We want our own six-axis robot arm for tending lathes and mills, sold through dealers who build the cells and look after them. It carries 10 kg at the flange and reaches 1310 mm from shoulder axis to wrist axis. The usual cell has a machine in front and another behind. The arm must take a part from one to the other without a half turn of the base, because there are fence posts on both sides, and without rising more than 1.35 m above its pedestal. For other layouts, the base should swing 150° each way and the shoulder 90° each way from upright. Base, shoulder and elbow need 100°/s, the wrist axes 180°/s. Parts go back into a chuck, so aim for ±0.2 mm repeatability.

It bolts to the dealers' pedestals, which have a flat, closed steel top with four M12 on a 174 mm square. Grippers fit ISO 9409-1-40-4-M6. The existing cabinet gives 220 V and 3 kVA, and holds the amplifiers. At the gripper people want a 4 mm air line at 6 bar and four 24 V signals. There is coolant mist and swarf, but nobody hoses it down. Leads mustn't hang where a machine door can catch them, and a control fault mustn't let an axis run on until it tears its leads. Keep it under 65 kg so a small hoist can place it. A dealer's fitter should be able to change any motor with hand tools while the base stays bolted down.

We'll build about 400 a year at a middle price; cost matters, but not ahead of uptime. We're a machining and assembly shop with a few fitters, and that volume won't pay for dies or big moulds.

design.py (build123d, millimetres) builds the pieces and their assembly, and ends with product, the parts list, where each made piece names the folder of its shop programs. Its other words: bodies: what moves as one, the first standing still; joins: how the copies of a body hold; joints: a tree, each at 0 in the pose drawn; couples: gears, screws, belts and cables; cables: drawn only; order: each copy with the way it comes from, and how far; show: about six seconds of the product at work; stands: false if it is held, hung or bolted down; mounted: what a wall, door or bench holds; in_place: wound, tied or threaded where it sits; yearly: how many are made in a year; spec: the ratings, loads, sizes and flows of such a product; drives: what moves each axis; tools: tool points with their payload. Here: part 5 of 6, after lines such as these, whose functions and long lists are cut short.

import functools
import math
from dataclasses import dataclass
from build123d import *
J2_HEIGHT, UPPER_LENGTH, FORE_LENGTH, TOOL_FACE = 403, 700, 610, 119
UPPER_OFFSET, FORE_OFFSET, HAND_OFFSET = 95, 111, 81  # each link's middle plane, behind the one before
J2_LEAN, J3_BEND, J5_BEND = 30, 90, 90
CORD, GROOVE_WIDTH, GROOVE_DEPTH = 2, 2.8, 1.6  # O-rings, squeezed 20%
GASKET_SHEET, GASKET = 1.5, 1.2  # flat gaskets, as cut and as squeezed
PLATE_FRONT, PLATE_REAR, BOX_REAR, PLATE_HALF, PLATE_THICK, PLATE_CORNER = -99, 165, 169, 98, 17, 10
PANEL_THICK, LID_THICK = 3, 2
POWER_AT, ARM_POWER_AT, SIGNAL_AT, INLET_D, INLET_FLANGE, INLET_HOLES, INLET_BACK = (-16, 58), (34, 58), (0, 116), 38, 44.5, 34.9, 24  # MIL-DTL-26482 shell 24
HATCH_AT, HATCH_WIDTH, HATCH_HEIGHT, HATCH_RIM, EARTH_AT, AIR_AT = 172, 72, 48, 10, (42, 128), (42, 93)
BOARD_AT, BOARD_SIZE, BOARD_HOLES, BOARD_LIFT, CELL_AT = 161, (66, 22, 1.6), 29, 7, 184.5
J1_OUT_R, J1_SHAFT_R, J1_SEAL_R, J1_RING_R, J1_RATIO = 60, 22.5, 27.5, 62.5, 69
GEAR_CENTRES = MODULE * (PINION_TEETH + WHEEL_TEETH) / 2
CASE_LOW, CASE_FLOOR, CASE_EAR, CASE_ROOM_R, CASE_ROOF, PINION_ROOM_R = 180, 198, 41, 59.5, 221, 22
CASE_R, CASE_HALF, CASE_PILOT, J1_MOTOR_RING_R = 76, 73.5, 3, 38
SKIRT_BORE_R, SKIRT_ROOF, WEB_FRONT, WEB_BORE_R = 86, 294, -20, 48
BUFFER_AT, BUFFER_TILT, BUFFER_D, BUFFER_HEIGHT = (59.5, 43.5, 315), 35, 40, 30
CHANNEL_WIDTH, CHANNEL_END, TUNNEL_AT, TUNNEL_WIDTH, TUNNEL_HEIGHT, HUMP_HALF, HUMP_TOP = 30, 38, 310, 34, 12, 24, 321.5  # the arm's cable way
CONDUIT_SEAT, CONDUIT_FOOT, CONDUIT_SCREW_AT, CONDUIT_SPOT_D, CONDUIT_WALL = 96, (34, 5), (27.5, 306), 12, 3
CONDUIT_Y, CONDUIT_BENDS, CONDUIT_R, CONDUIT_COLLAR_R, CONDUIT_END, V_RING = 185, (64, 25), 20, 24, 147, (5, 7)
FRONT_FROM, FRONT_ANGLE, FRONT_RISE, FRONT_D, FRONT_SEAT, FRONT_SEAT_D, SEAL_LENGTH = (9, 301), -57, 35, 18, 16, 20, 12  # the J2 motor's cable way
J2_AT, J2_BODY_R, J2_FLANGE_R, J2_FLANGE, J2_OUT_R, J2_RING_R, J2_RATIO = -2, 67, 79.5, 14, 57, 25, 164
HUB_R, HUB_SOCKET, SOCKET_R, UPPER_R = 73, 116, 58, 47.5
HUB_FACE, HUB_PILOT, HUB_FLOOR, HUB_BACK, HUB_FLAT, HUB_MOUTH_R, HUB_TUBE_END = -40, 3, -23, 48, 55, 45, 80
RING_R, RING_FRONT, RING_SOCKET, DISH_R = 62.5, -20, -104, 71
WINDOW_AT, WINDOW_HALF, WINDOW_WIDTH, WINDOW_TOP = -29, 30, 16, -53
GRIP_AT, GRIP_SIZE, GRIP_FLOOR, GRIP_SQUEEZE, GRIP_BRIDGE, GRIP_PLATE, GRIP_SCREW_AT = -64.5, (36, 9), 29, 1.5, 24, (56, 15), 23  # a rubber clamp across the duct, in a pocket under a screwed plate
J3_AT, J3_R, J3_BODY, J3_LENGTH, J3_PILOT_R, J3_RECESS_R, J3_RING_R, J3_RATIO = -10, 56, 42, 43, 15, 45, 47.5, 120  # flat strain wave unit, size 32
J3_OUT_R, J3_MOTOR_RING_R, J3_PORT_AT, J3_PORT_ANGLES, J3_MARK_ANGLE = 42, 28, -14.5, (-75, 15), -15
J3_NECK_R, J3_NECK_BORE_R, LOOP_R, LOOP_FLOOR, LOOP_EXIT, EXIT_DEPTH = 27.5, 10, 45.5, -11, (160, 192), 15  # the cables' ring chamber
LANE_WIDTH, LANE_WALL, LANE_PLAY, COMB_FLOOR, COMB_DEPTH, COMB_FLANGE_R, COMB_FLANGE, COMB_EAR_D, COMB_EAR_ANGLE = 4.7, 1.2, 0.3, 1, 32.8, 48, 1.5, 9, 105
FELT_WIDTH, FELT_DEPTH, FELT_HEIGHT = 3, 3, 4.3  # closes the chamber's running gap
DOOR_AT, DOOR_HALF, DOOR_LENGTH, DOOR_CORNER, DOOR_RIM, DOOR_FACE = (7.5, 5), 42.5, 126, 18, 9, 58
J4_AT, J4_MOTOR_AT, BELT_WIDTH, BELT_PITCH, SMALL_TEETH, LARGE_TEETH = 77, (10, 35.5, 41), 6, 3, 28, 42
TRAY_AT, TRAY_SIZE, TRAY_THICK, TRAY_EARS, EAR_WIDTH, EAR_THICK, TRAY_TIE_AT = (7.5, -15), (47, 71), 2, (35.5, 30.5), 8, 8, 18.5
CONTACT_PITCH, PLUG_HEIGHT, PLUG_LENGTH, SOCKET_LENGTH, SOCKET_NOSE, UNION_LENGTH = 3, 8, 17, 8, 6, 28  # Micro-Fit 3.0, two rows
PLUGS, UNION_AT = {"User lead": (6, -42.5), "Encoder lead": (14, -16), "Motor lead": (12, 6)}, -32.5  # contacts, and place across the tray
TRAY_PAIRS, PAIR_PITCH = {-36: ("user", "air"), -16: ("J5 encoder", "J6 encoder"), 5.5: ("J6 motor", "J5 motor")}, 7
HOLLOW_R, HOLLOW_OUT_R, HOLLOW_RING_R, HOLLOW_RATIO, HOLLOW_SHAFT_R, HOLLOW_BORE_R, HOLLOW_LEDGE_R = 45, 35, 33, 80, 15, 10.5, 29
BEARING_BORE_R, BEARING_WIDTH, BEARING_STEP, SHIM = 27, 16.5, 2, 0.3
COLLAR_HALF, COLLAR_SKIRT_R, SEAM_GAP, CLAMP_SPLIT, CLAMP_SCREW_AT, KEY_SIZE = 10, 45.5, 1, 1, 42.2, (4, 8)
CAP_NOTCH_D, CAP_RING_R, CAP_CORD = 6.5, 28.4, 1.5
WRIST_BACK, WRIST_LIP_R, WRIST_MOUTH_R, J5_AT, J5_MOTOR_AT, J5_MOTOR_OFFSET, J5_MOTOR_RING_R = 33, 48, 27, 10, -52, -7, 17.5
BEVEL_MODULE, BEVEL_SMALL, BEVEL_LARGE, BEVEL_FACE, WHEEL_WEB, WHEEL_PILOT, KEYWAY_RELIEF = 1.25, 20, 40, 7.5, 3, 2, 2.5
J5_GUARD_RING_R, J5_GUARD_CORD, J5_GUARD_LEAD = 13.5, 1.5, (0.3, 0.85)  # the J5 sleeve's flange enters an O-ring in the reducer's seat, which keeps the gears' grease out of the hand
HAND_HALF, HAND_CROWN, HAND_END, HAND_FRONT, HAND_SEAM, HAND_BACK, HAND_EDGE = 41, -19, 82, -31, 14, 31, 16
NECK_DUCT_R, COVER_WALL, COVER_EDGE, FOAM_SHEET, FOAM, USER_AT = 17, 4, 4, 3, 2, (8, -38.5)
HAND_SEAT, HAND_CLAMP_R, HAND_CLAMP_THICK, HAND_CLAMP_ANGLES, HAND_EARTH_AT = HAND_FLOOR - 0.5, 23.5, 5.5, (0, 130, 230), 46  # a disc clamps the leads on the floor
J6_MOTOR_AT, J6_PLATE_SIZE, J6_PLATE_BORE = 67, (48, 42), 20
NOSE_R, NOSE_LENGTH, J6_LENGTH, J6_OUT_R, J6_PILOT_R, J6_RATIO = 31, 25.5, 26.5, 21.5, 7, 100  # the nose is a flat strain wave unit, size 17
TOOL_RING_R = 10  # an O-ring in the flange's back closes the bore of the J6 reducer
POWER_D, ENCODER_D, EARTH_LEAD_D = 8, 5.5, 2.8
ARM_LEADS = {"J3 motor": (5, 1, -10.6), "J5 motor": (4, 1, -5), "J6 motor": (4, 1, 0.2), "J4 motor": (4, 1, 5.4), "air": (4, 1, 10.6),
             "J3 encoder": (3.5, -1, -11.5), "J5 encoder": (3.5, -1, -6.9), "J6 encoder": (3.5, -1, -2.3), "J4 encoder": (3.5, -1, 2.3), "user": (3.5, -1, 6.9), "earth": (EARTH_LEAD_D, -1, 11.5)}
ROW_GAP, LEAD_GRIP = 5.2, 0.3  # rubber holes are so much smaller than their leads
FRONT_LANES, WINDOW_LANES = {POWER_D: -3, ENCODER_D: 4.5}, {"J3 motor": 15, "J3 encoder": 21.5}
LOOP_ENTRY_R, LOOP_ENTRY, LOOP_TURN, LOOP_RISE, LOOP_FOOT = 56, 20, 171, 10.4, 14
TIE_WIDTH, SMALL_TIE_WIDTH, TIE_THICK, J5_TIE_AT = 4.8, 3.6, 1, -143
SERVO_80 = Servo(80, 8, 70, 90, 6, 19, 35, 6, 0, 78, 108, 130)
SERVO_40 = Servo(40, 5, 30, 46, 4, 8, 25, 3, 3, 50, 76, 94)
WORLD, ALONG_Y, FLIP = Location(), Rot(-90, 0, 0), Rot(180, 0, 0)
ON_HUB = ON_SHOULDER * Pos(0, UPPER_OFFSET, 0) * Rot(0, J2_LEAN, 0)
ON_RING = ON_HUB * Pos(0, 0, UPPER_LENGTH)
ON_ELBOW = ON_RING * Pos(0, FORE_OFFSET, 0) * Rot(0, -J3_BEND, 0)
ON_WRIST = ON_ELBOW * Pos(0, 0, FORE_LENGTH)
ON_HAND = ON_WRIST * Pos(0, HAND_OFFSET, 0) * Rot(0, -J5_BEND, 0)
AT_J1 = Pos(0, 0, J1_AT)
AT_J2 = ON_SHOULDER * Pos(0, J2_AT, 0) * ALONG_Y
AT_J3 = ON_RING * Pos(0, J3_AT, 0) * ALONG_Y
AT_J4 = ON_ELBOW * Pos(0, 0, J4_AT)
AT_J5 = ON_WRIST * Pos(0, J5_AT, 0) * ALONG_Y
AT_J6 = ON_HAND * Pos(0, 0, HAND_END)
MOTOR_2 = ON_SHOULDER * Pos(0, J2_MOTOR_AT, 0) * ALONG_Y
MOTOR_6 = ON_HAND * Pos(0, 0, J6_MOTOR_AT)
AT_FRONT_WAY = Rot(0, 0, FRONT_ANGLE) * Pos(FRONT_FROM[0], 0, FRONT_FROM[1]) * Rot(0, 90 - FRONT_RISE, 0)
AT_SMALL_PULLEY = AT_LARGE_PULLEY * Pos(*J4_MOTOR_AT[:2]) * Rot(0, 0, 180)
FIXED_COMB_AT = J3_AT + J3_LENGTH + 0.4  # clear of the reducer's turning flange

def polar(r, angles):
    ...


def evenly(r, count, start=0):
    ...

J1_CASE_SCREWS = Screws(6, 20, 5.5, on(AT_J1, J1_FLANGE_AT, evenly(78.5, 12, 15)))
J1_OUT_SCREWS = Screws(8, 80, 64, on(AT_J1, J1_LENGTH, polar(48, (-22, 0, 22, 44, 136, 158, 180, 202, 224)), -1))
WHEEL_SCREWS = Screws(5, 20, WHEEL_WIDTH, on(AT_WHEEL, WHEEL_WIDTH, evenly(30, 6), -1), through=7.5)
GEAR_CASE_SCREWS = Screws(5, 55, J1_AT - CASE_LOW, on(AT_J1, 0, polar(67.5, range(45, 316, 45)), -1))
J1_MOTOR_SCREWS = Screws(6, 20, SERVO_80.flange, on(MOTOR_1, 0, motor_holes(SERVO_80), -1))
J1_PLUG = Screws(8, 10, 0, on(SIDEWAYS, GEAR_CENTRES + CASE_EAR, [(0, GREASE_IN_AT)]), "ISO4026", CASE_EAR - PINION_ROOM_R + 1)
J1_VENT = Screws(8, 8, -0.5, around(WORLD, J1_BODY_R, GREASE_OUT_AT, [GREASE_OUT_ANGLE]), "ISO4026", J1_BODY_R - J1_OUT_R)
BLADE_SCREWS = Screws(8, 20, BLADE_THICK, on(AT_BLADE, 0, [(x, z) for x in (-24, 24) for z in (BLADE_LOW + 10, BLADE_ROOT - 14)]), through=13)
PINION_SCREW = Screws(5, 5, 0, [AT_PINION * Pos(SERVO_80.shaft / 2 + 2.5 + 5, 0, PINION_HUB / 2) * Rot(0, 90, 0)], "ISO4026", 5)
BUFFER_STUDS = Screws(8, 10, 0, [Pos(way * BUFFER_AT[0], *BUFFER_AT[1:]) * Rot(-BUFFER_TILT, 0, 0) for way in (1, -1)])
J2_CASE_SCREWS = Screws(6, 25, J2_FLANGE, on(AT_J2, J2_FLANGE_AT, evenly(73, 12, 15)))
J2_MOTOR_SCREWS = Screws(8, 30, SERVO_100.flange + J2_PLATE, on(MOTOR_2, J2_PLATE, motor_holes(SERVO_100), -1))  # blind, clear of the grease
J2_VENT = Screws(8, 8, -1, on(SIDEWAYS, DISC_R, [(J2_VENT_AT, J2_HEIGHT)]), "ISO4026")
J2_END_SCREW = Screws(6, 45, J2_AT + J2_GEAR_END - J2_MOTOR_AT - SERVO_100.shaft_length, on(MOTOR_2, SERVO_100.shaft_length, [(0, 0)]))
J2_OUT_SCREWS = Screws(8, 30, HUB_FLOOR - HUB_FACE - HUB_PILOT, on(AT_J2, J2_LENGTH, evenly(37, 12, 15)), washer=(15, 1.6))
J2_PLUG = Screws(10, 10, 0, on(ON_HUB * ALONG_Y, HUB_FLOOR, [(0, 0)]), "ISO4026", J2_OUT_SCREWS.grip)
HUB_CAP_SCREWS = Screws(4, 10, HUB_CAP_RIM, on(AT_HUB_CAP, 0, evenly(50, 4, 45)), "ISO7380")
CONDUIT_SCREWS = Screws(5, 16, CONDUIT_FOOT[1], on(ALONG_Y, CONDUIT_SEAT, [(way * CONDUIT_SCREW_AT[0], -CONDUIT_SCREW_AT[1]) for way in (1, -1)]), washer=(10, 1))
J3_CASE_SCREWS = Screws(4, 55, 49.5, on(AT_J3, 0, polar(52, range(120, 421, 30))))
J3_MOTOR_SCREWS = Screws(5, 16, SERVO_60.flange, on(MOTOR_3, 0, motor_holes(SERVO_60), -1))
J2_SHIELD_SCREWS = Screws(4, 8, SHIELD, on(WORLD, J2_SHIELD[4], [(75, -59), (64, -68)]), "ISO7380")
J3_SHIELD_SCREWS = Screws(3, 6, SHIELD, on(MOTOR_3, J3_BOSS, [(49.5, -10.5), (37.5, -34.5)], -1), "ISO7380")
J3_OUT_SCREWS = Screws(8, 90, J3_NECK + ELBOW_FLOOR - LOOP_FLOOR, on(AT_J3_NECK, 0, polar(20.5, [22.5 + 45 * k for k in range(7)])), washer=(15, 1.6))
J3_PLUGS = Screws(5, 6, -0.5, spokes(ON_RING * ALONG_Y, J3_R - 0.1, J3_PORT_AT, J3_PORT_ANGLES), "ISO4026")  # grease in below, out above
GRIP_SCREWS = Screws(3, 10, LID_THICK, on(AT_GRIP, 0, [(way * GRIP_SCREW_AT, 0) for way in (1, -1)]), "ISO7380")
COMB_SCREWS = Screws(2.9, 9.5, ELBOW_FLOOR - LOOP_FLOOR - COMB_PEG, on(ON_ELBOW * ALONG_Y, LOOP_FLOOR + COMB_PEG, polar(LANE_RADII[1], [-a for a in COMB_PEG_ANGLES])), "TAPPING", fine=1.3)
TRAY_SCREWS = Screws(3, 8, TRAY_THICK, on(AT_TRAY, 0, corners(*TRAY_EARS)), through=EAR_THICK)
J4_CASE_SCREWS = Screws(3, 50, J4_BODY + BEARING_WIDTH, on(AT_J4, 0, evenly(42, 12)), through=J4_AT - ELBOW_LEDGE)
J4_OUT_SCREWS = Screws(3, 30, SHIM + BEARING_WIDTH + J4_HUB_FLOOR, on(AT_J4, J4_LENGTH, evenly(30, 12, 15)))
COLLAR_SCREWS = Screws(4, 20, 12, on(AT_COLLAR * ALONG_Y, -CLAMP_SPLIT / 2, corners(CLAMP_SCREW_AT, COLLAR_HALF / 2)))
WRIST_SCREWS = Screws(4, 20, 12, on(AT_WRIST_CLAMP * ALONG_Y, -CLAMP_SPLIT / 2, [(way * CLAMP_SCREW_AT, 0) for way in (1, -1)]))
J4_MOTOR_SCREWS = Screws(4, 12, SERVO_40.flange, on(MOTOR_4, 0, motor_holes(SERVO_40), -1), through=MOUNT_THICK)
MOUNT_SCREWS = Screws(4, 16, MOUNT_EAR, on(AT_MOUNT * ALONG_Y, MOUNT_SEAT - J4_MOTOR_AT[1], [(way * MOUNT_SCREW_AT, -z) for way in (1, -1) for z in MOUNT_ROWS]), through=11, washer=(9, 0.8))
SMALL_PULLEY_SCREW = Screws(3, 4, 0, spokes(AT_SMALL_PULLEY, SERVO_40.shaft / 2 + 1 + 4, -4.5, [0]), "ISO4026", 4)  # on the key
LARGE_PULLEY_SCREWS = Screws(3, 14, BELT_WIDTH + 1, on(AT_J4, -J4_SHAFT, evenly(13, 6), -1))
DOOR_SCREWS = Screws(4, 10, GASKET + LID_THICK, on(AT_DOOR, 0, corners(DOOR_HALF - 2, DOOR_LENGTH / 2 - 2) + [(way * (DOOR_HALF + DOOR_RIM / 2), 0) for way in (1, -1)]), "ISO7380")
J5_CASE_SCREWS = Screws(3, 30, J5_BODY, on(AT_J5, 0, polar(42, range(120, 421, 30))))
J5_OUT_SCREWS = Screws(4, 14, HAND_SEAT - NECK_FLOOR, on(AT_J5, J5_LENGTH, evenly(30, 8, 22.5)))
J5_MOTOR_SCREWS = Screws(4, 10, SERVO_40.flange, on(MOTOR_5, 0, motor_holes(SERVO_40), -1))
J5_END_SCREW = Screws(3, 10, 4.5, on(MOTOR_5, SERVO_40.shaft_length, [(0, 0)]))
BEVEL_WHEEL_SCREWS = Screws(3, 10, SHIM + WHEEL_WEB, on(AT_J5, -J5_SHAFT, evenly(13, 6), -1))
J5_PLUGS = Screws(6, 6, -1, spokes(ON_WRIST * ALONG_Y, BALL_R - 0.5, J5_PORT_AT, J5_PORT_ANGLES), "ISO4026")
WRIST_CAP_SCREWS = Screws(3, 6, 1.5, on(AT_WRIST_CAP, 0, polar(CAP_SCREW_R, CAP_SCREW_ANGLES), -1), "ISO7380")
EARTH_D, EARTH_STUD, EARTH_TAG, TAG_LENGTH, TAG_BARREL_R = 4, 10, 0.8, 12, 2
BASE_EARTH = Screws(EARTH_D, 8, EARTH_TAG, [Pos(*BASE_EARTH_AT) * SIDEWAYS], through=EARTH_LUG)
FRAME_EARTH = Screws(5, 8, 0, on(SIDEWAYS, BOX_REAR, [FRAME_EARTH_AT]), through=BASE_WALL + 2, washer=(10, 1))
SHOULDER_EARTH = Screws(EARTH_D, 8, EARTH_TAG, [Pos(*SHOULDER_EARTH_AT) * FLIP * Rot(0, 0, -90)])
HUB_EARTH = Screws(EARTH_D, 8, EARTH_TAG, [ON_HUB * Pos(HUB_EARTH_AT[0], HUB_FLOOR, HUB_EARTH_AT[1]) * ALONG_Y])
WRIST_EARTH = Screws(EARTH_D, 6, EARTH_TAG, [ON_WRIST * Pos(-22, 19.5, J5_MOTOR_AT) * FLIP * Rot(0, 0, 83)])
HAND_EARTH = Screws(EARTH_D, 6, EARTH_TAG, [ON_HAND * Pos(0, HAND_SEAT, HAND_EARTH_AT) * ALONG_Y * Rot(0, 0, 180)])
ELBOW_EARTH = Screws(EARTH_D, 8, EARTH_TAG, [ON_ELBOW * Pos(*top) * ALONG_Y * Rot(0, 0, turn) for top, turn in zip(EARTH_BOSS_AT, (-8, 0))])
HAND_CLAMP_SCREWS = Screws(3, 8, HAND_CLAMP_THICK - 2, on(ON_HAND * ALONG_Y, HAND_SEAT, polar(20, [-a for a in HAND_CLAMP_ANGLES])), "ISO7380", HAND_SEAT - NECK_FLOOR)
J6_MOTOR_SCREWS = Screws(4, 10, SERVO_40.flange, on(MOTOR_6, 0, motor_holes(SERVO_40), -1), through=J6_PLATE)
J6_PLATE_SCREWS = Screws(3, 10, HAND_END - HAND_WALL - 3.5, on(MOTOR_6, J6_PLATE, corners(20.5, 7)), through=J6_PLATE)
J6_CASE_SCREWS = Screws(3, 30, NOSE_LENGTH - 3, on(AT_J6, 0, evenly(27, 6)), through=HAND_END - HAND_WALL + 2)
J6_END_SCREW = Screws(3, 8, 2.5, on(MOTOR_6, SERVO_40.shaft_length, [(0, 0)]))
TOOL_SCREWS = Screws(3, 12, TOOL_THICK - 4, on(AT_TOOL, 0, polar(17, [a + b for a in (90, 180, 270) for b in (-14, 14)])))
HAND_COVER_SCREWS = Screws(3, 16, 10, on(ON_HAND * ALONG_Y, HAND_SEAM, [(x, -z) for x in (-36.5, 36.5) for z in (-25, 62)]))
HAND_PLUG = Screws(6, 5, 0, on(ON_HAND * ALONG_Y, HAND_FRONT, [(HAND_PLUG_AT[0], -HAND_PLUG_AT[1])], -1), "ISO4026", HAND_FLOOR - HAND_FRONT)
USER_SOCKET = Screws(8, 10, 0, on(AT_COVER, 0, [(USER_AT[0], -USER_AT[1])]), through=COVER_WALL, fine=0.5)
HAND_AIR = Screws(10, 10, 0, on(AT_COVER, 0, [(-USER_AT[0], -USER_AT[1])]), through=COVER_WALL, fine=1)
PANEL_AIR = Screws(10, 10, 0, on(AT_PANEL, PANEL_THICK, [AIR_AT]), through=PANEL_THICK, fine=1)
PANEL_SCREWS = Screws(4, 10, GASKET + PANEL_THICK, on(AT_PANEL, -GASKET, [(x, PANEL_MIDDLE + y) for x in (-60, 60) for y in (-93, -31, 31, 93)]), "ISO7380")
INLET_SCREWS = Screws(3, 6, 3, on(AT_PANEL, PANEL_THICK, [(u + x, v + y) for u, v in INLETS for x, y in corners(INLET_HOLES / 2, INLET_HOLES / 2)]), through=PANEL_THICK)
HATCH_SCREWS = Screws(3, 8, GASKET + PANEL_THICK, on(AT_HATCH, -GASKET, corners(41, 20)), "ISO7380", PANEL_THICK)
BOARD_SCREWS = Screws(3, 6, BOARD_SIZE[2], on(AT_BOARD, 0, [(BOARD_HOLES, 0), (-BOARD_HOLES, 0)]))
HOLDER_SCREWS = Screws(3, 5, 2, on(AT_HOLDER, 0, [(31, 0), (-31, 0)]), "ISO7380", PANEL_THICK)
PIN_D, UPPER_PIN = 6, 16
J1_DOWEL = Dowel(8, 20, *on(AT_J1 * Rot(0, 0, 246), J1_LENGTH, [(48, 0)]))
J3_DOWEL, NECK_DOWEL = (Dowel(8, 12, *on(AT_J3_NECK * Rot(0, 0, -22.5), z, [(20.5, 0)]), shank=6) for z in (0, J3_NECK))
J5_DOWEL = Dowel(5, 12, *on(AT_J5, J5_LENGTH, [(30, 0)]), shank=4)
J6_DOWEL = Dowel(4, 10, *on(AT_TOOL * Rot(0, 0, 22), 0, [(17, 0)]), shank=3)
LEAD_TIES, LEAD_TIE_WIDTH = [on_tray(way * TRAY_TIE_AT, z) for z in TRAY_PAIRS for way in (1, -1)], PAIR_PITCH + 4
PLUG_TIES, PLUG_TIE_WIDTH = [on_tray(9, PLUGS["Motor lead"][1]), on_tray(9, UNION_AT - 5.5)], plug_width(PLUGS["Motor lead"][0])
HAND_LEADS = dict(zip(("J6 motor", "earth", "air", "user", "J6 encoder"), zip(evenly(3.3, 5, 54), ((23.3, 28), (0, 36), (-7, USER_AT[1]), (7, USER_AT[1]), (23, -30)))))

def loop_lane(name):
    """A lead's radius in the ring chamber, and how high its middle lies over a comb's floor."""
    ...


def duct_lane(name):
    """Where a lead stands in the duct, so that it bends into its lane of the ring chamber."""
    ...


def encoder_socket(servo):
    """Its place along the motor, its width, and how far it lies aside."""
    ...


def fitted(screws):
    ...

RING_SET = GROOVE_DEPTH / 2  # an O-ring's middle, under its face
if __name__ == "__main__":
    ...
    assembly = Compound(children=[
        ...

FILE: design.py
        *fitted(J2_END_SCREW),  # J2 end screw
        *fitted(J2_OUT_SCREWS),  # J2 output screw
        *fitted(J2_PLUG),  # J2 grease plug
        *fitted(HUB_CAP_SCREWS),  # Hub cap screw
        *fitted(CONDUIT_SCREWS),  # Conduit screw
        *fitted(BASE_EARTH),  # Base earth screw
        *fitted(FRAME_EARTH),  # Frame earth screw
        *fitted(SHOULDER_EARTH),  # Shoulder earth screw
        *fitted(HUB_EARTH),  # Hub earth screw
        *fitted(J3_CASE_SCREWS),  # J3 case screw
        *fitted(J3_MOTOR_SCREWS),  # J3 motor screw
        *fitted(J2_SHIELD_SCREWS),  # J2 lead cover screw
        *fitted(J3_SHIELD_SCREWS),  # J3 lead cover screw
        *fitted(J3_OUT_SCREWS),  # J3 output screw
        *fitted(J3_PLUGS),  # J3 grease plug
        *fitted(GRIP_SCREWS),  # Duct clamp screw
        *fitted(COMB_SCREWS),  # Comb screw
        *fitted(TRAY_SCREWS),  # Tray screw
        *fitted(ELBOW_EARTH),  # Elbow earth screw
        *fitted(J4_CASE_SCREWS),  # J4 case screw
        *fitted(J4_OUT_SCREWS),  # J4 output screw
        *fitted(COLLAR_SCREWS),  # Collar screw
        *fitted(J4_MOTOR_SCREWS),  # J4 motor screw
        *fitted(MOUNT_SCREWS),  # J4 mount screw
        *fitted(SMALL_PULLEY_SCREW),  # Motor pulley set screw
        *fitted(LARGE_PULLEY_SCREWS),  # Input pulley screw
        *fitted(DOOR_SCREWS),  # Elbow cover screw
        *fitted(J5_CASE_SCREWS),  # J5 case screw
        *fitted(J5_OUT_SCREWS),  # J5 output screw
        *fitted(J5_MOTOR_SCREWS),  # J5 motor screw
        *fitted(J5_END_SCREW),  # J5 end screw
        *fitted(BEVEL_WHEEL_SCREWS),  # Bevel wheel screw
        *fitted(J5_PLUGS),  # J5 grease plug
        *fitted(WRIST_EARTH),  # Wrist earth screw
        *fitted(HAND_EARTH),  # Hand earth screw
        *fitted(HAND_CLAMP_SCREWS),  # Hand clamp screw
        *fitted(WRIST_SCREWS),  # Wrist screw
        *fitted(WRIST_CAP_SCREWS),  # Wrist cap screw
        *fitted(J6_MOTOR_SCREWS),  # J6 motor screw
        *fitted(J6_PLATE_SCREWS),  # J6 plate screw
        *fitted(J6_CASE_SCREWS),  # J6 case screw
        *fitted(J6_END_SCREW),  # J6 end screw
        *fitted(TOOL_SCREWS),  # Tool flange screw
        *fitted(HAND_COVER_SCREWS),  # Hand cover screw
        *fitted(HAND_PLUG),  # Hand plug
        *fitted(PANEL_SCREWS),  # Panel screw
        *fitted(INLET_SCREWS),  # Inlet screw
        *fitted(HATCH_SCREWS),  # Battery cover screw
        *fitted(BOARD_SCREWS),  # Board screw
        *fitted(HOLDER_SCREWS),  # Cell holder screw
    ])

# ================================================================ product
SCREWS = {
    "J1 case screw": J1_CASE_SCREWS, "J1 output screw": J1_OUT_SCREWS, "J1 wheel screw": WHEEL_SCREWS, "Gear case screw": GEAR_CASE_SCREWS,
    "J1 motor screw": J1_MOTOR_SCREWS, "J1 grease plug": J1_PLUG, "J1 vent plug": J1_VENT, "J1 pinion set screw": PINION_SCREW, "Stop blade screw": BLADE_SCREWS,
    "J2 case screw": J2_CASE_SCREWS, "J2 motor screw": J2_MOTOR_SCREWS, "J2 vent plug": J2_VENT, "J2 end screw": J2_END_SCREW,
    "J2 output screw": J2_OUT_SCREWS, "J2 grease plug": J2_PLUG, "Hub cap screw": HUB_CAP_SCREWS, "J3 case screw": J3_CASE_SCREWS,
    "J2 lead cover screw": J2_SHIELD_SCREWS, "J3 lead cover screw": J3_SHIELD_SCREWS,
    "J3 motor screw": J3_MOTOR_SCREWS, "J3 output screw": J3_OUT_SCREWS, "J3 grease plug": J3_PLUGS,
    "Conduit screw": CONDUIT_SCREWS, "Base earth screw": BASE_EARTH, "Frame earth screw": FRAME_EARTH, "Shoulder earth screw": SHOULDER_EARTH, "Hub earth screw": HUB_EARTH,
    "Duct clamp screw": GRIP_SCREWS, "Comb screw": COMB_SCREWS, "Tray screw": TRAY_SCREWS, "Elbow earth screw": ELBOW_EARTH, "Collar screw": COLLAR_SCREWS, "Hand clamp screw": HAND_CLAMP_SCREWS,
    "J4 case screw": J4_CASE_SCREWS, "J4 output screw": J4_OUT_SCREWS, "J4 motor screw": J4_MOTOR_SCREWS, "J4 mount screw": MOUNT_SCREWS,
    "Motor pulley set screw": SMALL_PULLEY_SCREW, "Input pulley screw": LARGE_PULLEY_SCREWS, "Elbow cover screw": DOOR_SCREWS, "J5 case screw": J5_CASE_SCREWS,
    "J5 output screw": J5_OUT_SCREWS, "J5 motor screw": J5_MOTOR_SCREWS, "J5 end screw": J5_END_SCREW, "Bevel wheel screw": BEVEL_WHEEL_SCREWS, "J5 grease plug": J5_PLUGS,
    "Wrist screw": WRIST_SCREWS, "Wrist cap screw": WRIST_CAP_SCREWS, "Wrist earth screw": WRIST_EARTH, "Hand earth screw": HAND_EARTH, "J6 motor screw": J6_MOTOR_SCREWS,
    "J6 plate screw": J6_PLATE_SCREWS, "J6 case screw": J6_CASE_SCREWS, "J6 end screw": J6_END_SCREW, "Tool flange screw": TOOL_SCREWS, "Hand cover screw": HAND_COVER_SCREWS,
    "Hand plug": HAND_PLUG, "Panel screw": PANEL_SCREWS, "Inlet screw": INLET_SCREWS, "Battery cover screw": HATCH_SCREWS,
    "Board screw": BOARD_SCREWS, "Cell holder screw": HOLDER_SCREWS,
}


def copies(*names):
    """All the copies of sets of screws."""
    return [f"{name}-{k + 1}" for name in names for k in range(len(SCREWS[name].places))]


def numbered(name, count, first=1):
    return [f"{name}-{k}" for k in range(first, first + count)]


def xyz(vector):
    return [round(v, 4) + 0.0 for v in vector]


def spot(frame, *point):
    return xyz((frame * Pos(*point)).position)


def heading(frame, *way):
    return xyz(((frame * Pos(*way)).position - frame.position).normalized())


def threads(screws, frame):
    return [{**thread, "from": xyz(thread["from"]), "to": xyz(thread["to"])} for thread in screws.threads(frame)]


def made(folder, material, finish):
    return {"folder": folder, "material": material, "finish": finish}


def bought(name, material, finish, grams=None, **more):
    return {"bought": name, "material": material, "finish": finish, **({"grams": grams} if grams else {}), **more}


def stud(screws):
    return [{"male": True, "d": screws.d, "pitch": screws.pitch, "from": [0, 0, 0], "to": [0, 0, screws.washer[1] - screws.length]}]


def screw(screws, outside):
    name = f"{screws.standard} {'M' * (screws.standard != 'TAPPING')}{screws.d}x{screws.length}"
    if screws.washer[1]:
        return bought(f"cap screw {name} with captive hardened washer {screws.washer[0]} x {screws.washer[1]}", "steel", "zinc steel" if outside else "blackened steel", threads=stud(screws))
    return {"bought": name, **({"finish": "zinc steel"} if outside else {})}


def motor(name, what, top, brake, grams, stator=(), rotor=()):
    """A servo's four parts, with their shares of its mass."""
    what = f"AC servo motor {what}, 220 V, 3000 rpm rated and {top} at most, with shaft seal, 24 V brake of {brake} N m and 17-bit absolute encoder"
    parts = (("stator", 0.6, "#38383a paint", stator), ("brake", 0.13, "#38383a paint", ()), ("encoder", 0.05, "#444446 plastic", ()), ("rotor", 0.22, "steel", rotor))
    return {f"{name} motor {part}": bought(what, "plastic" if part == "encoder" else "steel", finish, round(grams * share), **({"threads": tapped} if tapped else {})) for part, share, finish, tapped in parts}


def reducer(name, what, grams, finish="steel", **tapped):
    """grams: of case, output and input."""
    parts = zip(("case", "output", "input", "rollers"), (*grams, None))
    return {f"{name} reducer {part}": bought(what, "steel", finish if part == "case" else "steel", mass, **({"threads": tapped[part]} if part in tapped else {})) for part, mass in parts}


def o_ring(r, cord=CORD):
    return {"bought": f"ORING {math.floor(2 * r - cord)}x{cord}"}


def motor_parts(name, k=1):
    return [f"{name} motor {part}-{k}" for part in ("stator", "brake", "encoder", "rotor")]


def reducer_parts(name, rows=1):
    return [f"{name} reducer {part}-1" for part in ("case", "output", "input")] + numbered(f"{name} reducer rollers", rows)


def hinge(name, on, moves, frame, way=1, swing=None):
    return {"name": name, "type": "hinge", "on": on, "moves": moves, "at": spot(frame, 0, 0, 0), "axis": heading(frame, 0, 0, way), **({"range": list(swing)} if swing else {})}


def geared(follows, drive, ratio, name):
    return {"follows": follows, "drive": drive, "ratio": ratio, "between": [f"{name} reducer input-1", f"{name} reducer output-1"], "unit": True}


def drive(joint, name, rated, peak, speed, k=1):
    return {"joint": joint, "by": [f"{name} motor stator-{k}", f"{name} motor rotor-{k}"], "rated": rated, "peak": peak, "speed": speed, "brake": True}


def put(names, frame, way, travel):
    """A step along a frame's z, from its + side (1) or its - side (-1)."""
    return {"put": [names] if isinstance(names, str) else names, "from": heading(frame, 0, 0, way), "travel": travel}


def driven(name, travel=None):
    return put(copies(name), SCREWS[name].places[0], 1, travel or SCREWS[name].length + 3)


def each(names, places, travel):
    return [put(name, place, 1, travel) for name, place in zip(names, places)]


def group(name, first, steps, *way):
    """What is built aside on its first pieces, and then put in."""
    return [{"group": name, "steps": [{"put": [first] if isinstance(first, str) else first}, *steps]}, put("@" + name, *way)]


def pressed(name, dowel, way=1):
    return put(name, dowel.place, way, dowel.length)


def stretched(name):
    return {"put": [name], "in_place": "opened"}

# ================================================================ cable ways
# A run is a list of (body, point, direction)
def aimed(body, frame, point, way):
    return [(body, (frame * Pos(*point)).position, ((frame * Pos(*way)).position - frame.position).normalized())]


def along(body, frame, *points):
    """Corners of a run; a fourth number is the corner's own radius."""
    return [(body, (frame * Pos(*point[:3])).position, *point[3:]) for point in points]


def bent(d, *corners):
    """A run through corners, which it rounds at 3.1 diameters."""
    legs = [(b[1] - a[1]).normalized() for a, b in zip(corners, corners[1:])]
    run = [(*corners[0][:2], legs[0])]
    for (body, point, *own), before, after in zip(corners[1:], legs, legs[1:]):
        half, radius = math.radians(before.get_angle(after)) / 2, own[0] if own else 3.1 * d
        if half < 0.01:
            run.append((body, point, before))
            continue
        reach, middle = radius * math.tan(half), point + (after - before).normalized() * radius * (1 / math.cos(half) - 1)
        run += [(body, point - before * reach, before), *[(body, middle, (before + after).normalized())] * (half > 0.4), (body, point + after * reach, after)]
    return run + [(*corners[-1][:2], legs[-1])]


def sampled(body, frame, curve, count):
    """A run along curve(0) to curve(1)."""
    return [spot for k in range(count + 1) for spot in aimed(body, frame, curve(k / count), curve(k / count + 0.001) - curve(k / count - 0.001))]


def beside(middle, across, u, v):
    """The run of a lead at (u, v) in a bundle that follows middle; at the bundle's end u points along across."""
    run, after = [], middle[-1][2]
    for body, point, way in middle[::-1]:
        if after.cross(way).length > 1e-6:
            across = across.rotate(Axis((0, 0, 0), after.cross(way)), after.get_angle(way))
        run, after = [(body, point + across * u + way.cross(across) * v, way)] + run, way
    return run


def cable(d, run, finish="black rubber"):
    return {"d": d, "finish": finish, "through": [[body, xyz(point), xyz(way)] for k, (body, point, way) in enumerate(run) if not k or (point - run[k - 1][1]).length > 0.3]}


SHELL_X, SIDE_LANE, SLEEVE_LANE, HUB_LANE = BOX_REAR + GASKET + PANEL_THICK - INLET_BACK, 47, 3, 8
SLACK_LOW, SLACK_R = 72, 30  # every lead from the panel makes a loop in the column, so that the panel comes 110 off with all of them on
CROWN_LOOP, CROWN_LANES = (14, 17, -12, 14), {"air": -45, "user": -31}  # the hand cover's leads make a loop each in the crown, so that it comes off with them on: near side, far side, bottom, top
COLOURS = {"air": "blue plastic", "earth": "green plastic"}
COIL_R, COIL_TURNS, COIL_FROM, COIL_TO = 24, 3, 135, 405  # slack in the forearm: it takes the twist of J4 and J5, and lets the wrist come 150 out
FORE_LEADS = dict(zip(("earth", "J5 encoder", "J5 motor", "J6 motor", "J6 encoder", "user", "air"), evenly(4.7, 7, -14)))
FORE_DROPS = {"user": (31, 11), "air": (35, 7.5), "J5 encoder": (44, 12), "J6 encoder": (35.8, 14), "J6 motor": (38.4, 13.3), "J5 motor": (42.4, 12)}  # where they bend into the bundle
CROSSING = {"J3 motor": (-12, -10), "J3 encoder": (-20, -24), "user": (8, 32), "air": (22, 24), "earth": (28, 10)}  # where they pass the others in the upper tube
EARTH_LANE = (12.5, SLEEVE_LANE + ROW_GAP / 2)


def from_inlet(inlet, y, z, bend):
    """Out of a back shell, at (y, z) from its middle, as far as the first bend."""
    return [(x, inlet[0] + y, inlet[1] + z) for x in (SHELL_X, bend)]


def slack(x, y, side):
    """Forward in a lane beside the J1 motor, up and back round the loop, and into the J1 sleeve at (x, y)."""
    low, high, front = SLACK_LOW + x, SLACK_LOW + 2 * SLACK_R + 2 - x, x - 2 * SLACK_R - 1
    return [(-10, y + side, low), (front, y + 0.6 * side, low, SLACK_R - x), (front, y + 0.15 * side, high, SLACK_R - x), (x, y, high, SLACK_R + x), (x, y, CASE_LOW - 4)]


def to_j2(d, start, lane, *plug):
    """Up the J1 sleeve, out through the seal under the J2 motor, and along its side."""
    v, slope = FRONT_LANES[d], math.tan(math.radians(FRONT_RISE))
    u = Vector(lane).rotate(Axis.Z, -FRONT_ANGLE).X
    return cable(d, bent(d, *along("base", WORLD, *start, (100, lane[1] - 50, SLACK_LOW + lane[0]), *slack(*lane, -50)),
                         *along("shoulder", Rot(0, 0, FRONT_ANGLE), (u, v, FRONT_FROM[1] + (u - FRONT_FROM[0]) * slope)), *along("shoulder", AT_FRONT_WAY, (0, v, 70)), *along("shoulder", WORLD, *plug)))


# The ribbon of leads goes up the J1 sleeve, through tunnel and conduit, and round a bend in the hub. J2 twists it between the conduit's insert and the clamp at J3, by 100 degrees in 0.67 m
IN_CONDUIT = bent(0, *along("shoulder", WORLD, (0, CHANNEL_END, TUNNEL_AT), (0, CONDUIT_SEAT, TUNNEL_AT), (0, CONDUIT_Y, TUNNEL_AT, CONDUIT_BENDS[0]), (0, CONDUIT_Y, J2_HEIGHT, CONDUIT_BENDS[1]), (0, CONDUIT_END, J2_HEIGHT)))
RIBBON = (bent(0, *along("base", WORLD, (0, SLEEVE_LANE, CASE_LOW)), *along("shoulder", WORLD, (0, SLEEVE_LANE, TUNNEL_AT, 17), (0, CHANNEL_END, TUNNEL_AT))) + IN_CONDUIT
          + bent(0, *along("upper arm", ON_HUB, (0, HUB_BACK - 8, 0), (0, HUB_LANE, 0, 28), (0, HUB_LANE, HUB_SOCKET))))


def barrel(tag, frame, back=0, side=0):
    """Where a lead enters an earth tag, or a place so far before that; side."""
    return tuple((frame.inverse() * tag * Pos(side * EARTH_LEAD_D / 2, -TAG_LENGTH - back, TAG_BARREL_R)).position)


def from_tag(tag, frame, back, side=0):
    return [barrel(tag, frame, way, side) for way in (0, back)]


def to_upper_arm(name):
    """From the panel to the upper tube, where the leads spread; the earth lead begins anew in the hub."""
    d, row, place = ARM_LEADS[name]
    if name == "earth":
        return bent(d, *along("upper arm", ON_HUB, *from_tag(HUB_EARTH.places[0], ON_HUB, 5, -1), (15, -4, 30), (*CROSSING[name], 250)))
    y, across = SLEEVE_LANE - row * ROW_GAP / 2, Vector(heading(ON_HUB, *polar(1, [J2_LEAN])[0], 0))
    lane = y + SIDE_LANE - 2
    if name == "air":
        start = [(BOX_REAR + GASKET + PANEL_THICK - PANEL_AIR.length, *AIR_AT), (145, *AIR_AT), (110, lane, SLACK_LOW + place)]
    elif row > 0:
        start = [*from_inlet(ARM_POWER_AT, 3, place + 5, 143), (110, lane, SLACK_LOW + place)]
    else:
        start = [*from_inlet(SIGNAL_AT, 6, place, 132), (132, lane, SIGNAL_AT[1] + place), (30, lane, SLACK_LOW + place)]
    spread = CROSSING.get(name, (2 * place, HUB_LANE - 2 * row * ROW_GAP))
    return bent(d, *along("base", WORLD, *start, *slack(place, y, lane - y))) + beside(RIBBON, across, place, -row * ROW_GAP / 2) + aimed("upper arm", ON_HUB, (*spread, 250), (0, 0, 1))


def bond(*corners):
    return cable(EARTH_LEAD_D, bent(EARTH_LEAD_D, *corners), COLOURS["earth"])


def to_hub():
    """The earth lead from the shoulder's tag, through the conduit, and round a slack turn in the hub to the hub's tag."""
    d, row, place = ARM_LEADS["earth"]
    run, start = beside(IN_CONDUIT, Vector(1, 0, 0), place, -row * ROW_GAP / 2), barrel(SHOULDER_EARTH.places[0], WORLD, 0, 1)
    turn = along("upper arm", ON_HUB, (11, 38, 10), (44, 22, -4, 18), (12, 6, -48, 18), (-22, -4, -12, 18), (19, 1, 16), *from_tag(HUB_EARTH.places[0], ON_HUB, 10, 1)[::-1])
    return cable(d, bent(d, *along("shoulder", WORLD, start, (place, *start[1:])), run[0][:2])[:-1] + run + bent(d, run[-1][:2], *turn)[1:], COLOURS["earth"])


def to_j3(name, start, *corners):
    """Out through the window's seal, and along the J3 motor's side."""
    d, x = ARM_LEADS[name][0], WINDOW_LANES[name]
    return cable(d, to_upper_arm(name) + bent(d, *along("upper arm", ON_RING, (x, WINDOW_AT, start), *corners)))


def to_elbow(name, *corners):
    """Through the duct's clamp and round the J3 neck: a fixed leg, a rolling bend, and a leg that turns with the elbow and rises through its floor."""
    d, (r, height), (x, duct) = ARM_LEADS[name][0], loop_lane(name), duct_lane(name)
    fixed, moving = FIXED_COMB_AT + COMB_FLOOR + height, FORE_OFFSET + LOOP_FLOOR - COMB_FLOOR - height
    bend, rise, foot, sweep = (moving - fixed) / 2, LOOP_RISE + height, math.degrees(LOOP_FOOT / r), LOOP_ENTRY_R - r
    start, knee = GRIP_AT + GRIP_SIZE[1] / 2, -LOOP_ENTRY_R * math.cos(math.radians(LOOP_ENTRY))

    def entry(t):
        way = t * (knee - start + sweep * math.radians(90 - LOOP_ENTRY))
        turned, climb = max(way - knee + start, 0) / sweep, (1 - math.cos(math.pi * min(way / 22, 1))) / 2
        return Vector(x - sweep * (1 - math.cos(turned)), duct + (fixed - duct) * climb, min(start + way, knee) + sweep * math.sin(turned))

    def lying(body, angle, ahead, y, slope):
        return aimed(body, ON_RING * Rot(0, angle + math.degrees(ahead / r), 0), (0, y, -r), (*polar(1, [180 - slope])[0], 0))

    run = aimed("upper arm", ON_RING, (2 * x, 2 * duct - 58, RING_SOCKET - 130), (0, 0, 1)) + aimed("upper arm", ON_RING, (1.3 * x, 1.3 * duct - 21, RING_SOCKET), (0, 0, 1))
    run += aimed("upper arm", ON_RING, (x, duct, GRIP_AT - GRIP_SIZE[1] / 2), (0, 0, 1)) + sampled("upper arm", ON_RING, entry, 6)
    for k in range(1, 5):
        run += lying("upper arm", LOOP_ENTRY + (LOOP_TURN - LOOP_ENTRY) * k / 5, 0, fixed, 0)
    for slope, (ahead, y) in zip(range(0, 181, 30), polar(bend, range(-90, 91, 30))):
        run += lying("upper arm" if slope <= 90 else "elbow", LOOP_TURN, ahead, fixed + bend + y, slope)
    for k in range(1, 5):
        run += lying("elbow", LOOP_TURN + (foot - LOOP_TURN) * k / 5, 0, moving, 180)
    for slope, (ahead, y) in zip((180, 135, 90), polar(rise, (270, 225, 180))):
        run += lying("elbow", foot, ahead, moving + rise + y, slope)
    top = (ON_ELBOW.inverse() * Pos(run[-1][1])).position
    return cable(d, to_upper_arm(name) + run + bent(d, *along("elbow", ON_ELBOW, tuple(top), (top.X, corners[0], top.Z), *corners[1:])), COLOURS.get(name, "black rubber"))


TRAY_LANES = {name: z + way * PAIR_PITCH / 2 for z, pair in TRAY_PAIRS.items() for way, name in zip((-1, 1), pair)}
TRAY_LEVEL, TRAY_BEND = DOOR_FACE + TRAY_THICK + PLUG_HEIGHT / 2, TRAY_EARS[0] - 1.5


def over_tray(name, way):
    """From the bend at a side of the tray, under a tie, to the lead's plug or socket."""
    end = UNION_LENGTH / 2 if name == "air" else (SOCKET_LENGTH + PLUG_LENGTH) / 2
    return [(TRAY_AT[0] + way * x, TRAY_LEVEL, TRAY_LANES[name]) for x in (TRAY_BEND, end)]


def to_tray(name, rise, x, y):
    """Up beside the J4 motor; at (x, y) the lead has reached its lane."""
    return to_elbow(name, rise, (x, y, TRAY_LANES[name]), *over_tray(name, -1))


def coil(t):
    r = COIL_R * (1 - (2 * t - 1) ** 4) ** 2
    return Vector(*polar(r, [360 * COIL_TURNS * t])[0], COIL_FROM + (COIL_TO - COIL_FROM) * t)


# The forearm's bundle runs under the J4 motor and through the sleeve into its coil; the hand's leads go on past the J5 motor, round the pinion's hood and through the J5 sleeve.
# Nothing holds them between the tray's ties and the hand's clamp, so that J4 and J5 together twist them by 310 degrees in 0.95 m
FORE_BUNDLE = bent(0, *along("elbow", ON_ELBOW, (39, 8.6, 14), (39, 8.6, 27.5, 17), (0, 7, 37.5, 17), (0, 0.7, 54, 17), (0, 0, J4_AT))) + sampled("forearm", ON_ELBOW, coil, 24)
HAND_BUNDLE = bent(0, *along("forearm", ON_WRIST, (-27, -4, -95), (-27, -4, -46, 22), (-26, -27, -20, 18.5), (0, -32, 0, 20)), *along("hand", ON_HAND, (0, -40, 0)))


def to_wrist(name):
    """From the tray, down beside the J4 motor, and into the bundle; the earth lead comes along the floor."""
    d, run = ARM_LEADS[name][0], beside(FORE_BUNDLE, Vector(heading(ON_ELBOW, 1, 0, 0)), *FORE_LEADS[name])
    start = from_tag(ELBOW_EARTH.places[1], ON_ELBOW, 4) if name == "earth" else over_tray(name, 1)[::-1] + [(*FORE_DROPS[name], min(TRAY_LANES[name], -2.5))]
    return bent(d, *along("elbow", ON_ELBOW, *start), run[0][:2])[:-1] + run


def to_j5(name, y, *socket):
    """Under the tie on the J5 motor."""
    d = ARM_LEADS[name][0]
    x, y = SERVO_40.side / 2 + 3.1 - d / 2, J5_MOTOR_OFFSET + y
    return cable(d, to_wrist(name) + [spot for point in ((x, y, J5_TIE_AT - 5), (x, y, J5_TIE_AT + 3), *socket) for spot in aimed("forearm", ON_WRIST, point, (0, 0, 1))])


def to_hand(name, *corners):
    """Through the J5 sleeve, under the hand's clamp, and on beside the J6 motor."""
    d, ((u, w), (x, z)) = ARM_LEADS[name][0], HAND_LEADS[name]
    run = beside(HAND_BUNDLE, Vector(heading(ON_HAND, 1, 0, 0)), u, -w)
    (body, first, way), level = run[0], HAND_SEAT + (d - LEAD_GRIP) / 2
    if name == "earth":
        start = bent(d, *along(body, ON_WRIST, *from_tag(WRIST_EARTH.places[0], ON_WRIST, 10, 1), (-5, 19, J5_TIE_AT + 5)), (body, first - way * 43), (body, first))
        end = [(x, level + 0.4, HAND_CLAMP_R + 2), barrel(HAND_EARTH.places[0], ON_HAND)]
    else:
        start, end = to_wrist(name) + [(body, first - way * 60, way)], [(x, level + 0.5, z), *corners]
    return cable(d, start + run + bent(d, *along("hand", ON_HAND, (u, -39.5, w), (u, level, w), *end)), COLOURS.get(name, "black rubber"))


def to_cover(name, side, fitting):
    """Round a loop behind the J6 motor, and up into a fitting of the hand's cover."""
    (near, far, low, high), lane, (x, z) = CROWN_LOOP, CROWN_LANES[name], USER_AT
    return to_hand(name, (side * near, high, lane), (-side * far, high, lane), (-side * far, low, lane), (side * x, low, z), (side * x, HAND_BACK - fitting.length, z))


J6_SOCKET, J5_SOCKET = J6_MOTOR_AT - (SERVO_40.stator + SERVO_40.brake) / 2, J5_MOTOR_AT - (SERVO_40.stator + SERVO_40.brake) / 2
J1_SOCKET, J1_ENCODER = CASE_LOW - (SERVO_80.stator + SERVO_80.brake) / 2, (GEAR_CENTRES + encoder_socket(SERVO_80)[2] - encoder_socket(SERVO_80)[1] / 2, -SIDE_LANE, CASE_LOW + encoder_socket(SERVO_80)[0])


OUTSIDE = ("Stop blade screw", "J1 vent plug", "J2 case screw", "Hub cap screw", "J3 case screw", "J3 grease plug", "Elbow cover screw", "J5 case screw", "J5 grease plug", "Collar screw", "Wrist screw", "Wrist cap screw", "Hand plug", "Hand cover screw",
           "Conduit screw", "Duct clamp screw", "Base earth screw", "Frame earth screw", "Shoulder earth screw", "Hub earth screw", "Elbow earth screw", "Wrist earth screw", "Hand earth screw", "Panel screw", "Inlet screw", "Battery cover screw",
           "J2 lead cover screw", "J3 lead cover screw")
TRAY_TIES = [*numbered("Plug tie", len(PLUG_TIES)), "Encoder plug tie-1", *numbered("Lead tie", len(LEAD_TIES))]
CAST, BAR, WHITE = "aluminium A356", "aluminium 6061-T6", "white paint"  # A356 comes from the foundry in the T6 temper
product = {
    "name": "Six-axis industrial robot arm, 10 kg, 1310 mm",
    "yearly": 400,
    "stands": False,
    "mounted": ["Base-1"],
    "pieces": {
        "Base": made("base", CAST, WHITE),
        "Shoulder": made("shoulder", CAST, WHITE),
        "Hub": made("hub", CAST, WHITE),
        "Elbow bracket": made("bracket", CAST, WHITE),
        "Elbow housing": made("elbow", CAST, WHITE),
        "Wrist housing": made("wrist", CAST, WHITE),
        "Hand housing": made("hand", CAST, WHITE),
        "Upper tube": made("upper_tube", BAR, WHITE),
        "Forearm tube": made("fore_tube", BAR, WHITE),
        "J4 hub": made("j4_hub", BAR, "aluminium"),
        "Forearm collar": made("collar", BAR, WHITE),
        "Collar cap": made("collar_cap", BAR, WHITE),
        "Wrist clamp": made("wrist_clamp", BAR, WHITE),
        "Wrist clamp cap": made("wrist_clamp_cap", BAR, WHITE),
        "J3 neck": made("j3_neck", BAR, "aluminium"),
        "J1 stop blade": made("stop_blade", "structural steel S355", "zinc steel"),
        "Tool flange": made("tool_flange", "steel C45", "blackened steel"),
        "Hub cap": made("hub_cap", BAR, WHITE),
        "Wrist cap": made("wrist_cap", BAR, WHITE),
        "Hand cover": made("hand_cover", BAR, WHITE),
        "Hand gasket": made("hand_gasket", "rubber NBR", "light grey rubber"),
        "Hand end gasket": made("hand_end_gasket", "foam", "light grey rubber"),
        "Elbow gasket": made("elbow_gasket", "rubber NBR", "black rubber"),
        "Elbow cover": made("elbow_cover", BAR, WHITE),
        "Panel gasket": made("panel_gasket", "rubber NBR", "black rubber"),
        "Connector panel": made("panel", "steel DC01", WHITE),
        "Battery gasket": made("battery_gasket", "rubber NBR", "black rubber"),
        "Battery cover": made("battery_cover", "steel DC01", WHITE),
        "Battery board": made("battery_board", "FR4", "green plastic"),
        "J1 gear case": made("gear_case", BAR, "aluminium"),
        "J1 gear wheel": made("j1_wheel", "case-hardening steel 16MnCr5", "steel"),
        "J1 pinion": made("j1_pinion", "case-hardening steel 16MnCr5", "steel"),
        "J1 cable sleeve": made("j1_sleeve", "acetal (POM)", "white plastic"),
        "J2 motor plate": made("j2_plate", BAR, WHITE),
        "J3 motor plate": made("j3_plate", BAR, WHITE),
        "J4 motor mount": made("j4_mount", BAR, "aluminium"),
        "J6 motor plate": made("j6_plate", BAR, "aluminium"),
        "J4 cable sleeve": made("j4_sleeve", "acetal (POM)", "white plastic"),
        "Wrist cable sleeve": made("wrist_sleeve", "acetal (POM)", "white plastic"),
        "J2 conduit": made("conduit", CAST, WHITE),
        "Fixed comb": made("fixed_comb", "PA12", "white plastic"),
        "Turning comb": made("turning_comb", "PA12", "white plastic"),
        "Duct clamp plate": made("grip_plate", "steel DC01", WHITE),
        "J2 lead cover": made("j2_shield", "steel DC01", WHITE),
        "J3 lead cover": made("j3_shield", "steel DC01", WHITE),
        "Connector tray": made("tray", "PA12", "white plastic"),
        "Hand cable clamp": made("hand_clamp", "PA12", "white plastic"),
        "Tunnel seal": made("tunnel_seal", "rubber NBR", "black rubber"),
        "Window seal": made("window_seal", "rubber NBR", "black rubber"),
        "Duct clamp": made("duct_clamp", "rubber NBR", "black rubber"),
        **motor("J1", "80 frame 750 W 2.39 N m", 5000, 3.2, 2900),
        **motor("J2", "100 frame 1.5 kW 4.78 N m", 5000, 8, 5300, rotor=threads(J2_END_SCREW, MOTOR_2)),
        **motor("J3", "60 frame 400 W 1.27 N m", 5000, 1.5, 1600),
        **motor("Wrist", "40 frame 100 W 0.32 N m", 6000, 0.32, 650, rotor=threads(J6_END_SCREW, MOTOR_6)),
        **reducer("J1", f"hollow cycloidal reducer size 170, {J1_RATIO}:1, 420 N m, with main bearing", (3300, 5300, 600), case=threads(GEAR_CASE_SCREWS, AT_J1) + threads(J1_VENT, AT_J1), input=threads(WHEEL_SCREWS, AT_J1)),
        **reducer("J2", f"cycloidal reducer {J2_RATIO}:1, 412 N m, with main bearing", (2000, 3700, 250), output=threads(J2_OUT_SCREWS, AT_J2)),
        **reducer("J3", f"flat strain wave reducer size 32, {J3_RATIO}:1, with crossed-roller bearing and keyed input", (1100, 900, 400), output=threads(J3_OUT_SCREWS, AT_J3)),
        **reducer("J4", f"short hollow strain wave reducer size 20, {HOLLOW_RATIO}:1, with crossed-roller bearing", (620, 350, 220), output=threads(J4_OUT_SCREWS, AT_J4), input=threads(LARGE_PULLEY_SCREWS, AT_J4)),
        **reducer("Wrist", f"hollow strain wave reducer size 20, {HOLLOW_RATIO}:1, with crossed-roller bearing", (560, 600, 140), output=threads(J5_OUT_SCREWS, AT_J5), input=threads(BEVEL_WHEEL_SCREWS, AT_J5)),
        **reducer("J6", f"flat strain wave reducer size 17, {J6_RATIO}:1, with crossed-roller bearing", (270, 130, 60), WHITE, output=threads(TOOL_SCREWS, AT_J6)),
        "J4 motor pulley": bought(f"flanged timing pulley HTD 3M, {SMALL_TEETH} teeth, bore 8 with keyway", "steel", "blackened steel", threads=threads(SMALL_PULLEY_SCREW, AT_SMALL_PULLEY)),
        "J4 input pulley": bought(f"timing pulley HTD 3M, {LARGE_TEETH} teeth, with pilot 30 and six screw holes", "aluminium", "aluminium"),
        "J4 belt": bought("timing belt HTD 180-3M-6", "rubber", "black rubber"),
        # the bearing comes with shims, of which the one is taken that lets both rows run free; its rollers are drawn as one ring
        **{f"Forearm bearing {part}": bought("sealed crossed-roller bearing with bolt holes, 54 x 90 x 18.5, C 14.6 kN, C0 22 kN, 187 N m", "steel", "steel") for part in ("outer ring", "inner ring", "rollers")},
        "Forearm bearing shim": bought(f"shim 54x69x{SHIM} with holes", "steel", "steel"),
        "Forearm key": bought(f"parallel key DIN 6885 A {KEY_SIZE[0]}x{KEY_SIZE[0]}x{KEY_SIZE[1]}", "steel", "steel"),
        # the bevel gears are a gear maker's stock pair with hardened teeth and soft bodies, which he bores to order; their shims are chosen to set the mounting distances
        "J5 bevel pinion": bought(f"stock bevel gear module {BEVEL_MODULE}, {BEVEL_SMALL} teeth, hardened, bored 8 with keyway", "steel", "blackened steel"),
        "J5 bevel wheel": bought(f"stock bevel gear module {BEVEL_MODULE}, {BEVEL_LARGE} teeth, hardened, without hub, bored 21 and 30 with six screw holes", "steel", "blackened steel"),
        "Pinion shim": bought(f"shim washer DIN 988 3x6x{SHIM}", "steel", "steel"),
        "Wheel shim": bought(f"shim 21x30x{SHIM} with six holes", "steel", "steel"),
        # the outer ring floats in its seat, and the motor's own bearing takes the thrust; the balls are drawn as one ring
        **{f"Pinion bearing {part}": bought("deep groove ball bearing 6902, 15 x 28 x 7, open", "steel", "steel") for part in ("inner ring", "outer ring", "balls")},
        "J1 O-ring": o_ring(J1_RING_R),
        "J1 motor O-ring": o_ring(J1_MOTOR_RING_R),
        "J2 plate O-ring": o_ring(WEB_BORE_R - RING_SET),
        "J2 case O-ring": o_ring(J2_BODY_R - RING_SET),
        "J2 output O-ring": o_ring(J2_RING_R),
        "J3 O-ring": o_ring(J3_RING_R),
        "J3 motor O-ring": o_ring(J3_MOTOR_RING_R),
        "Hub cap O-ring": o_ring(HUB_MOUTH_R - RING_SET),
        "J5 O-ring": o_ring(HOLLOW_RING_R),
        "J5 motor O-ring": o_ring(J5_MOTOR_RING_R),
        "Wrist cap O-ring": o_ring(CAP_RING_R, CAP_CORD),
        "Wrist sleeve O-ring": o_ring(J5_GUARD_RING_R, J5_GUARD_CORD),
        "Tool flange O-ring": o_ring(TOOL_RING_R),
        "J1 shaft seal": bought("shaft seal DIN 3760 A 45x55x7", "rubber FKM", "black rubber"),
        "J2 shaft seal": bought("shaft seal DIN 3760 A 32x45x7", "rubber FKM", "black rubber"),
        "J5 shaft seal": bought("shaft seal G 19x27x4", "rubber FKM", "black rubber"),
        "Conduit V-ring": bought("V-ring seal V-40A", "rubber NBR", "black rubber"),
        "J2 lead seal": bought(f"split cable sealing insert, diameter {FRONT_SEAT_D}, for 2 leads", "rubber NBR", "black rubber"),
        "Felt ring": bought(f"oiled felt sealing ring {2 * LOOP_R:g} x {2 * (LOOP_R + FELT_WIDTH):g} x {FELT_HEIGHT}", "felt", "grey felt"),
        "J2 buffer": bought(f"polyurethane stop buffer {BUFFER_D} x {BUFFER_HEIGHT}, 90 Shore A, with M8 stud", "TPU", "#e8e6dc plastic", threads=stud(BUFFER_STUDS)),
        "Wrist cable tie": bought(f"heat-stabilised cable tie 200 x {TIE_WIDTH}", "PA6", "black plastic"),
        **{name: bought(f"heat-stabilised cable tie 140 x {SMALL_TIE_WIDTH}", "PA6", "black plastic") for name in ("Plug tie", "Encoder plug tie", "Lead tie", "Loop tie")},
        # the sockets come with a flange gasket and a clamping back shell
        "Inlet socket": bought("flanged connector socket MIL-DTL-26482 shell 24, 19 pins of size 12, key N, 600 V 23 A", "aluminium", "dark grey paint", 75),
        "Arm inlet socket": bought("flanged connector socket MIL-DTL-26482 shell 24, 31 pins of size 16, key X, 600 V 13 A", "aluminium", "dark grey paint", 70),
        "Signal socket": bought("flanged connector socket MIL-DTL-26482 shell 24, 61 pins, key W, 7.5 A", "aluminium", "dark grey paint", 70),
        **{f"{name} {half}": bought(f"keyed, latching wire-to-wire connector pair Micro-Fit 3.0, {contacts} contacts in two rows, 600 V 5 A", "PA6", "black plastic") for name, (contacts, _) in PLUGS.items() for half in ("socket", "plug")},
        "Air union": bought("push-in union for 4 mm tube, 10 bar", "PBT-GF30", "grey plastic"),
        "User socket": bought("M8 sensor socket, 6 pins, 30 V 1.5 A, front mounting", "brass", "nickel", threads=stud(USER_SOCKET)),
        "Air fitting": bought("push-in bulkhead fitting M10x1 for 4 mm tube", "brass", "nickel", threads=stud(HAND_AIR)),
        "Standoff": {"bought": f"STANDOFF M3x{BOARD_LIFT + PANEL_THICK}"},
        "Earth stud": {"bought": f"STUD M{EARTH_D}x{EARTH_STUD}"},
        "Earth nut": {"bought": f"ISO10511 M{EARTH_D}"},
        "Earth tag": bought("ring terminal M4 with locking teeth, for one or two earth wires", "copper", "tin"),
        "Cell holder": bought("AA cell holder with spring contacts", "PP", "black plastic", 6),
        "Backup cell": bought("lithium thionyl chloride primary cell ER14505 (AA), 3.6 V", "steel", "#5a3a8a plastic", 19),
        "Upper tube pin": bought(f"grooved pin ISO 8740 {PIN_D}x{UPPER_PIN}", "steel", "steel"),
        "Output dowel": {"bought": f"ISO2338 {J1_DOWEL.d}x{J1_DOWEL.length}"},
        **{name: bought(f"hardened diamond locating pin, head {pin.d} f7, shank {pin.shank} p6, {pin.length} long", "steel", "steel") for name, pin in (("Neck dowel", J3_DOWEL), ("Wrist dowel", J5_DOWEL), ("Flange dowel", J6_DOWEL))},
        **{name: screw(screws, name in OUTSIDE) for name, screws in SCREWS.items()},
    },
    "bodies": {
        "base": ["Base-1"],
        "shoulder": ["Shoulder-1", "J1 reducer output-1", "J1 cable sleeve-1", "Output dowel-1", "J2 reducer case-1", "J2 motor plate-1", "J2 plate O-ring-1", "J2 case O-ring-1", "J2 shaft seal-1", "J2 lead seal-1",
                     "J2 conduit-1", "Conduit V-ring-1", *numbered("Tunnel seal", 2), "Earth tag-8", "J2 lead cover-1", *copies("J2 lead cover screw"),
                     *motor_parts("J2")[:3], *numbered("J2 reducer rollers", 2), *numbered("J2 buffer", 2), *copies("J1 output screw", "J2 case screw", "J2 motor screw", "J2 vent plug", "Conduit screw", "Shoulder earth screw")],
        "upper arm": ["Hub-1", "Upper tube-1", "Elbow bracket-1", "Hub cap-1", "Hub cap O-ring-1", "Earth tag-9", "Window seal-1", "Duct clamp-1", "Duct clamp plate-1", "Fixed comb-1", "J2 reducer output-1", "J2 output O-ring-1", "Output dowel-2",
                      "J3 reducer case-1", "J3 reducer rollers-1", "J3 O-ring-1", "J3 motor O-ring-1", "J3 motor plate-1", "J3 lead cover-1", *copies("J3 lead cover screw"),
                      *motor_parts("J3")[:3], *numbered("Upper tube pin", 4), *copies("J2 output screw", "J2 grease plug", "Hub earth screw", "Hub cap screw", "J3 case screw", "J3 motor screw", "J3 grease plug", "Duct clamp screw")],

        "elbow": ["Elbow housing-1", "Elbow gasket-1", "Elbow cover-1", "J3 reducer output-1", "J3 neck-1", "Felt ring-1", "Turning comb-1", "Loop tie-1", "J4 reducer case-1", "J4 reducer rollers-1", "J4 motor mount-1", "J4 belt-1",
                  "Forearm bearing outer ring-1", "Forearm bearing rollers-1", "Connector tray-1", "Air union-1", *[f"{name} {half}-1" for name in PLUGS for half in ("socket", "plug")], *TRAY_TIES, *numbered("Earth tag", 2, 5),
                  *motor_parts("Wrist", 1)[:3], *numbered("Neck dowel", 2), *copies("J3 output screw", "Comb screw", "Elbow earth screw", "Tray screw", "J4 case screw", "J4 motor screw", "J4 mount screw", "Elbow cover screw")],
        "forearm": ["J4 hub-1", "Forearm collar-1", "Collar cap-1", "Forearm tube-1", "Wrist clamp-1", "Wrist clamp cap-1", "Wrist housing-1", "Wrist cap-1", "J4 reducer output-1", "J4 cable sleeve-1",
                    "Forearm bearing inner ring-1", "Forearm bearing shim-1", "Wrist reducer case-1", "Wrist reducer rollers-1", "Wrist cable tie-1", "Flange dowel-1", "Flange dowel-3",
                    "J5 O-ring-1", "J5 motor O-ring-1", "Wrist cap O-ring-1", "J5 shaft seal-1", "Pinion bearing outer ring-1", "Pinion bearing balls-1", "Earth tag-3", *motor_parts("Wrist", 2)[:3], *numbered("Forearm key", 2),
                    *copies("J4 output screw", "Collar screw", "J5 case screw", "J5 motor screw", "J5 grease plug", "Wrist screw", "Wrist cap screw", "Wrist earth screw")],
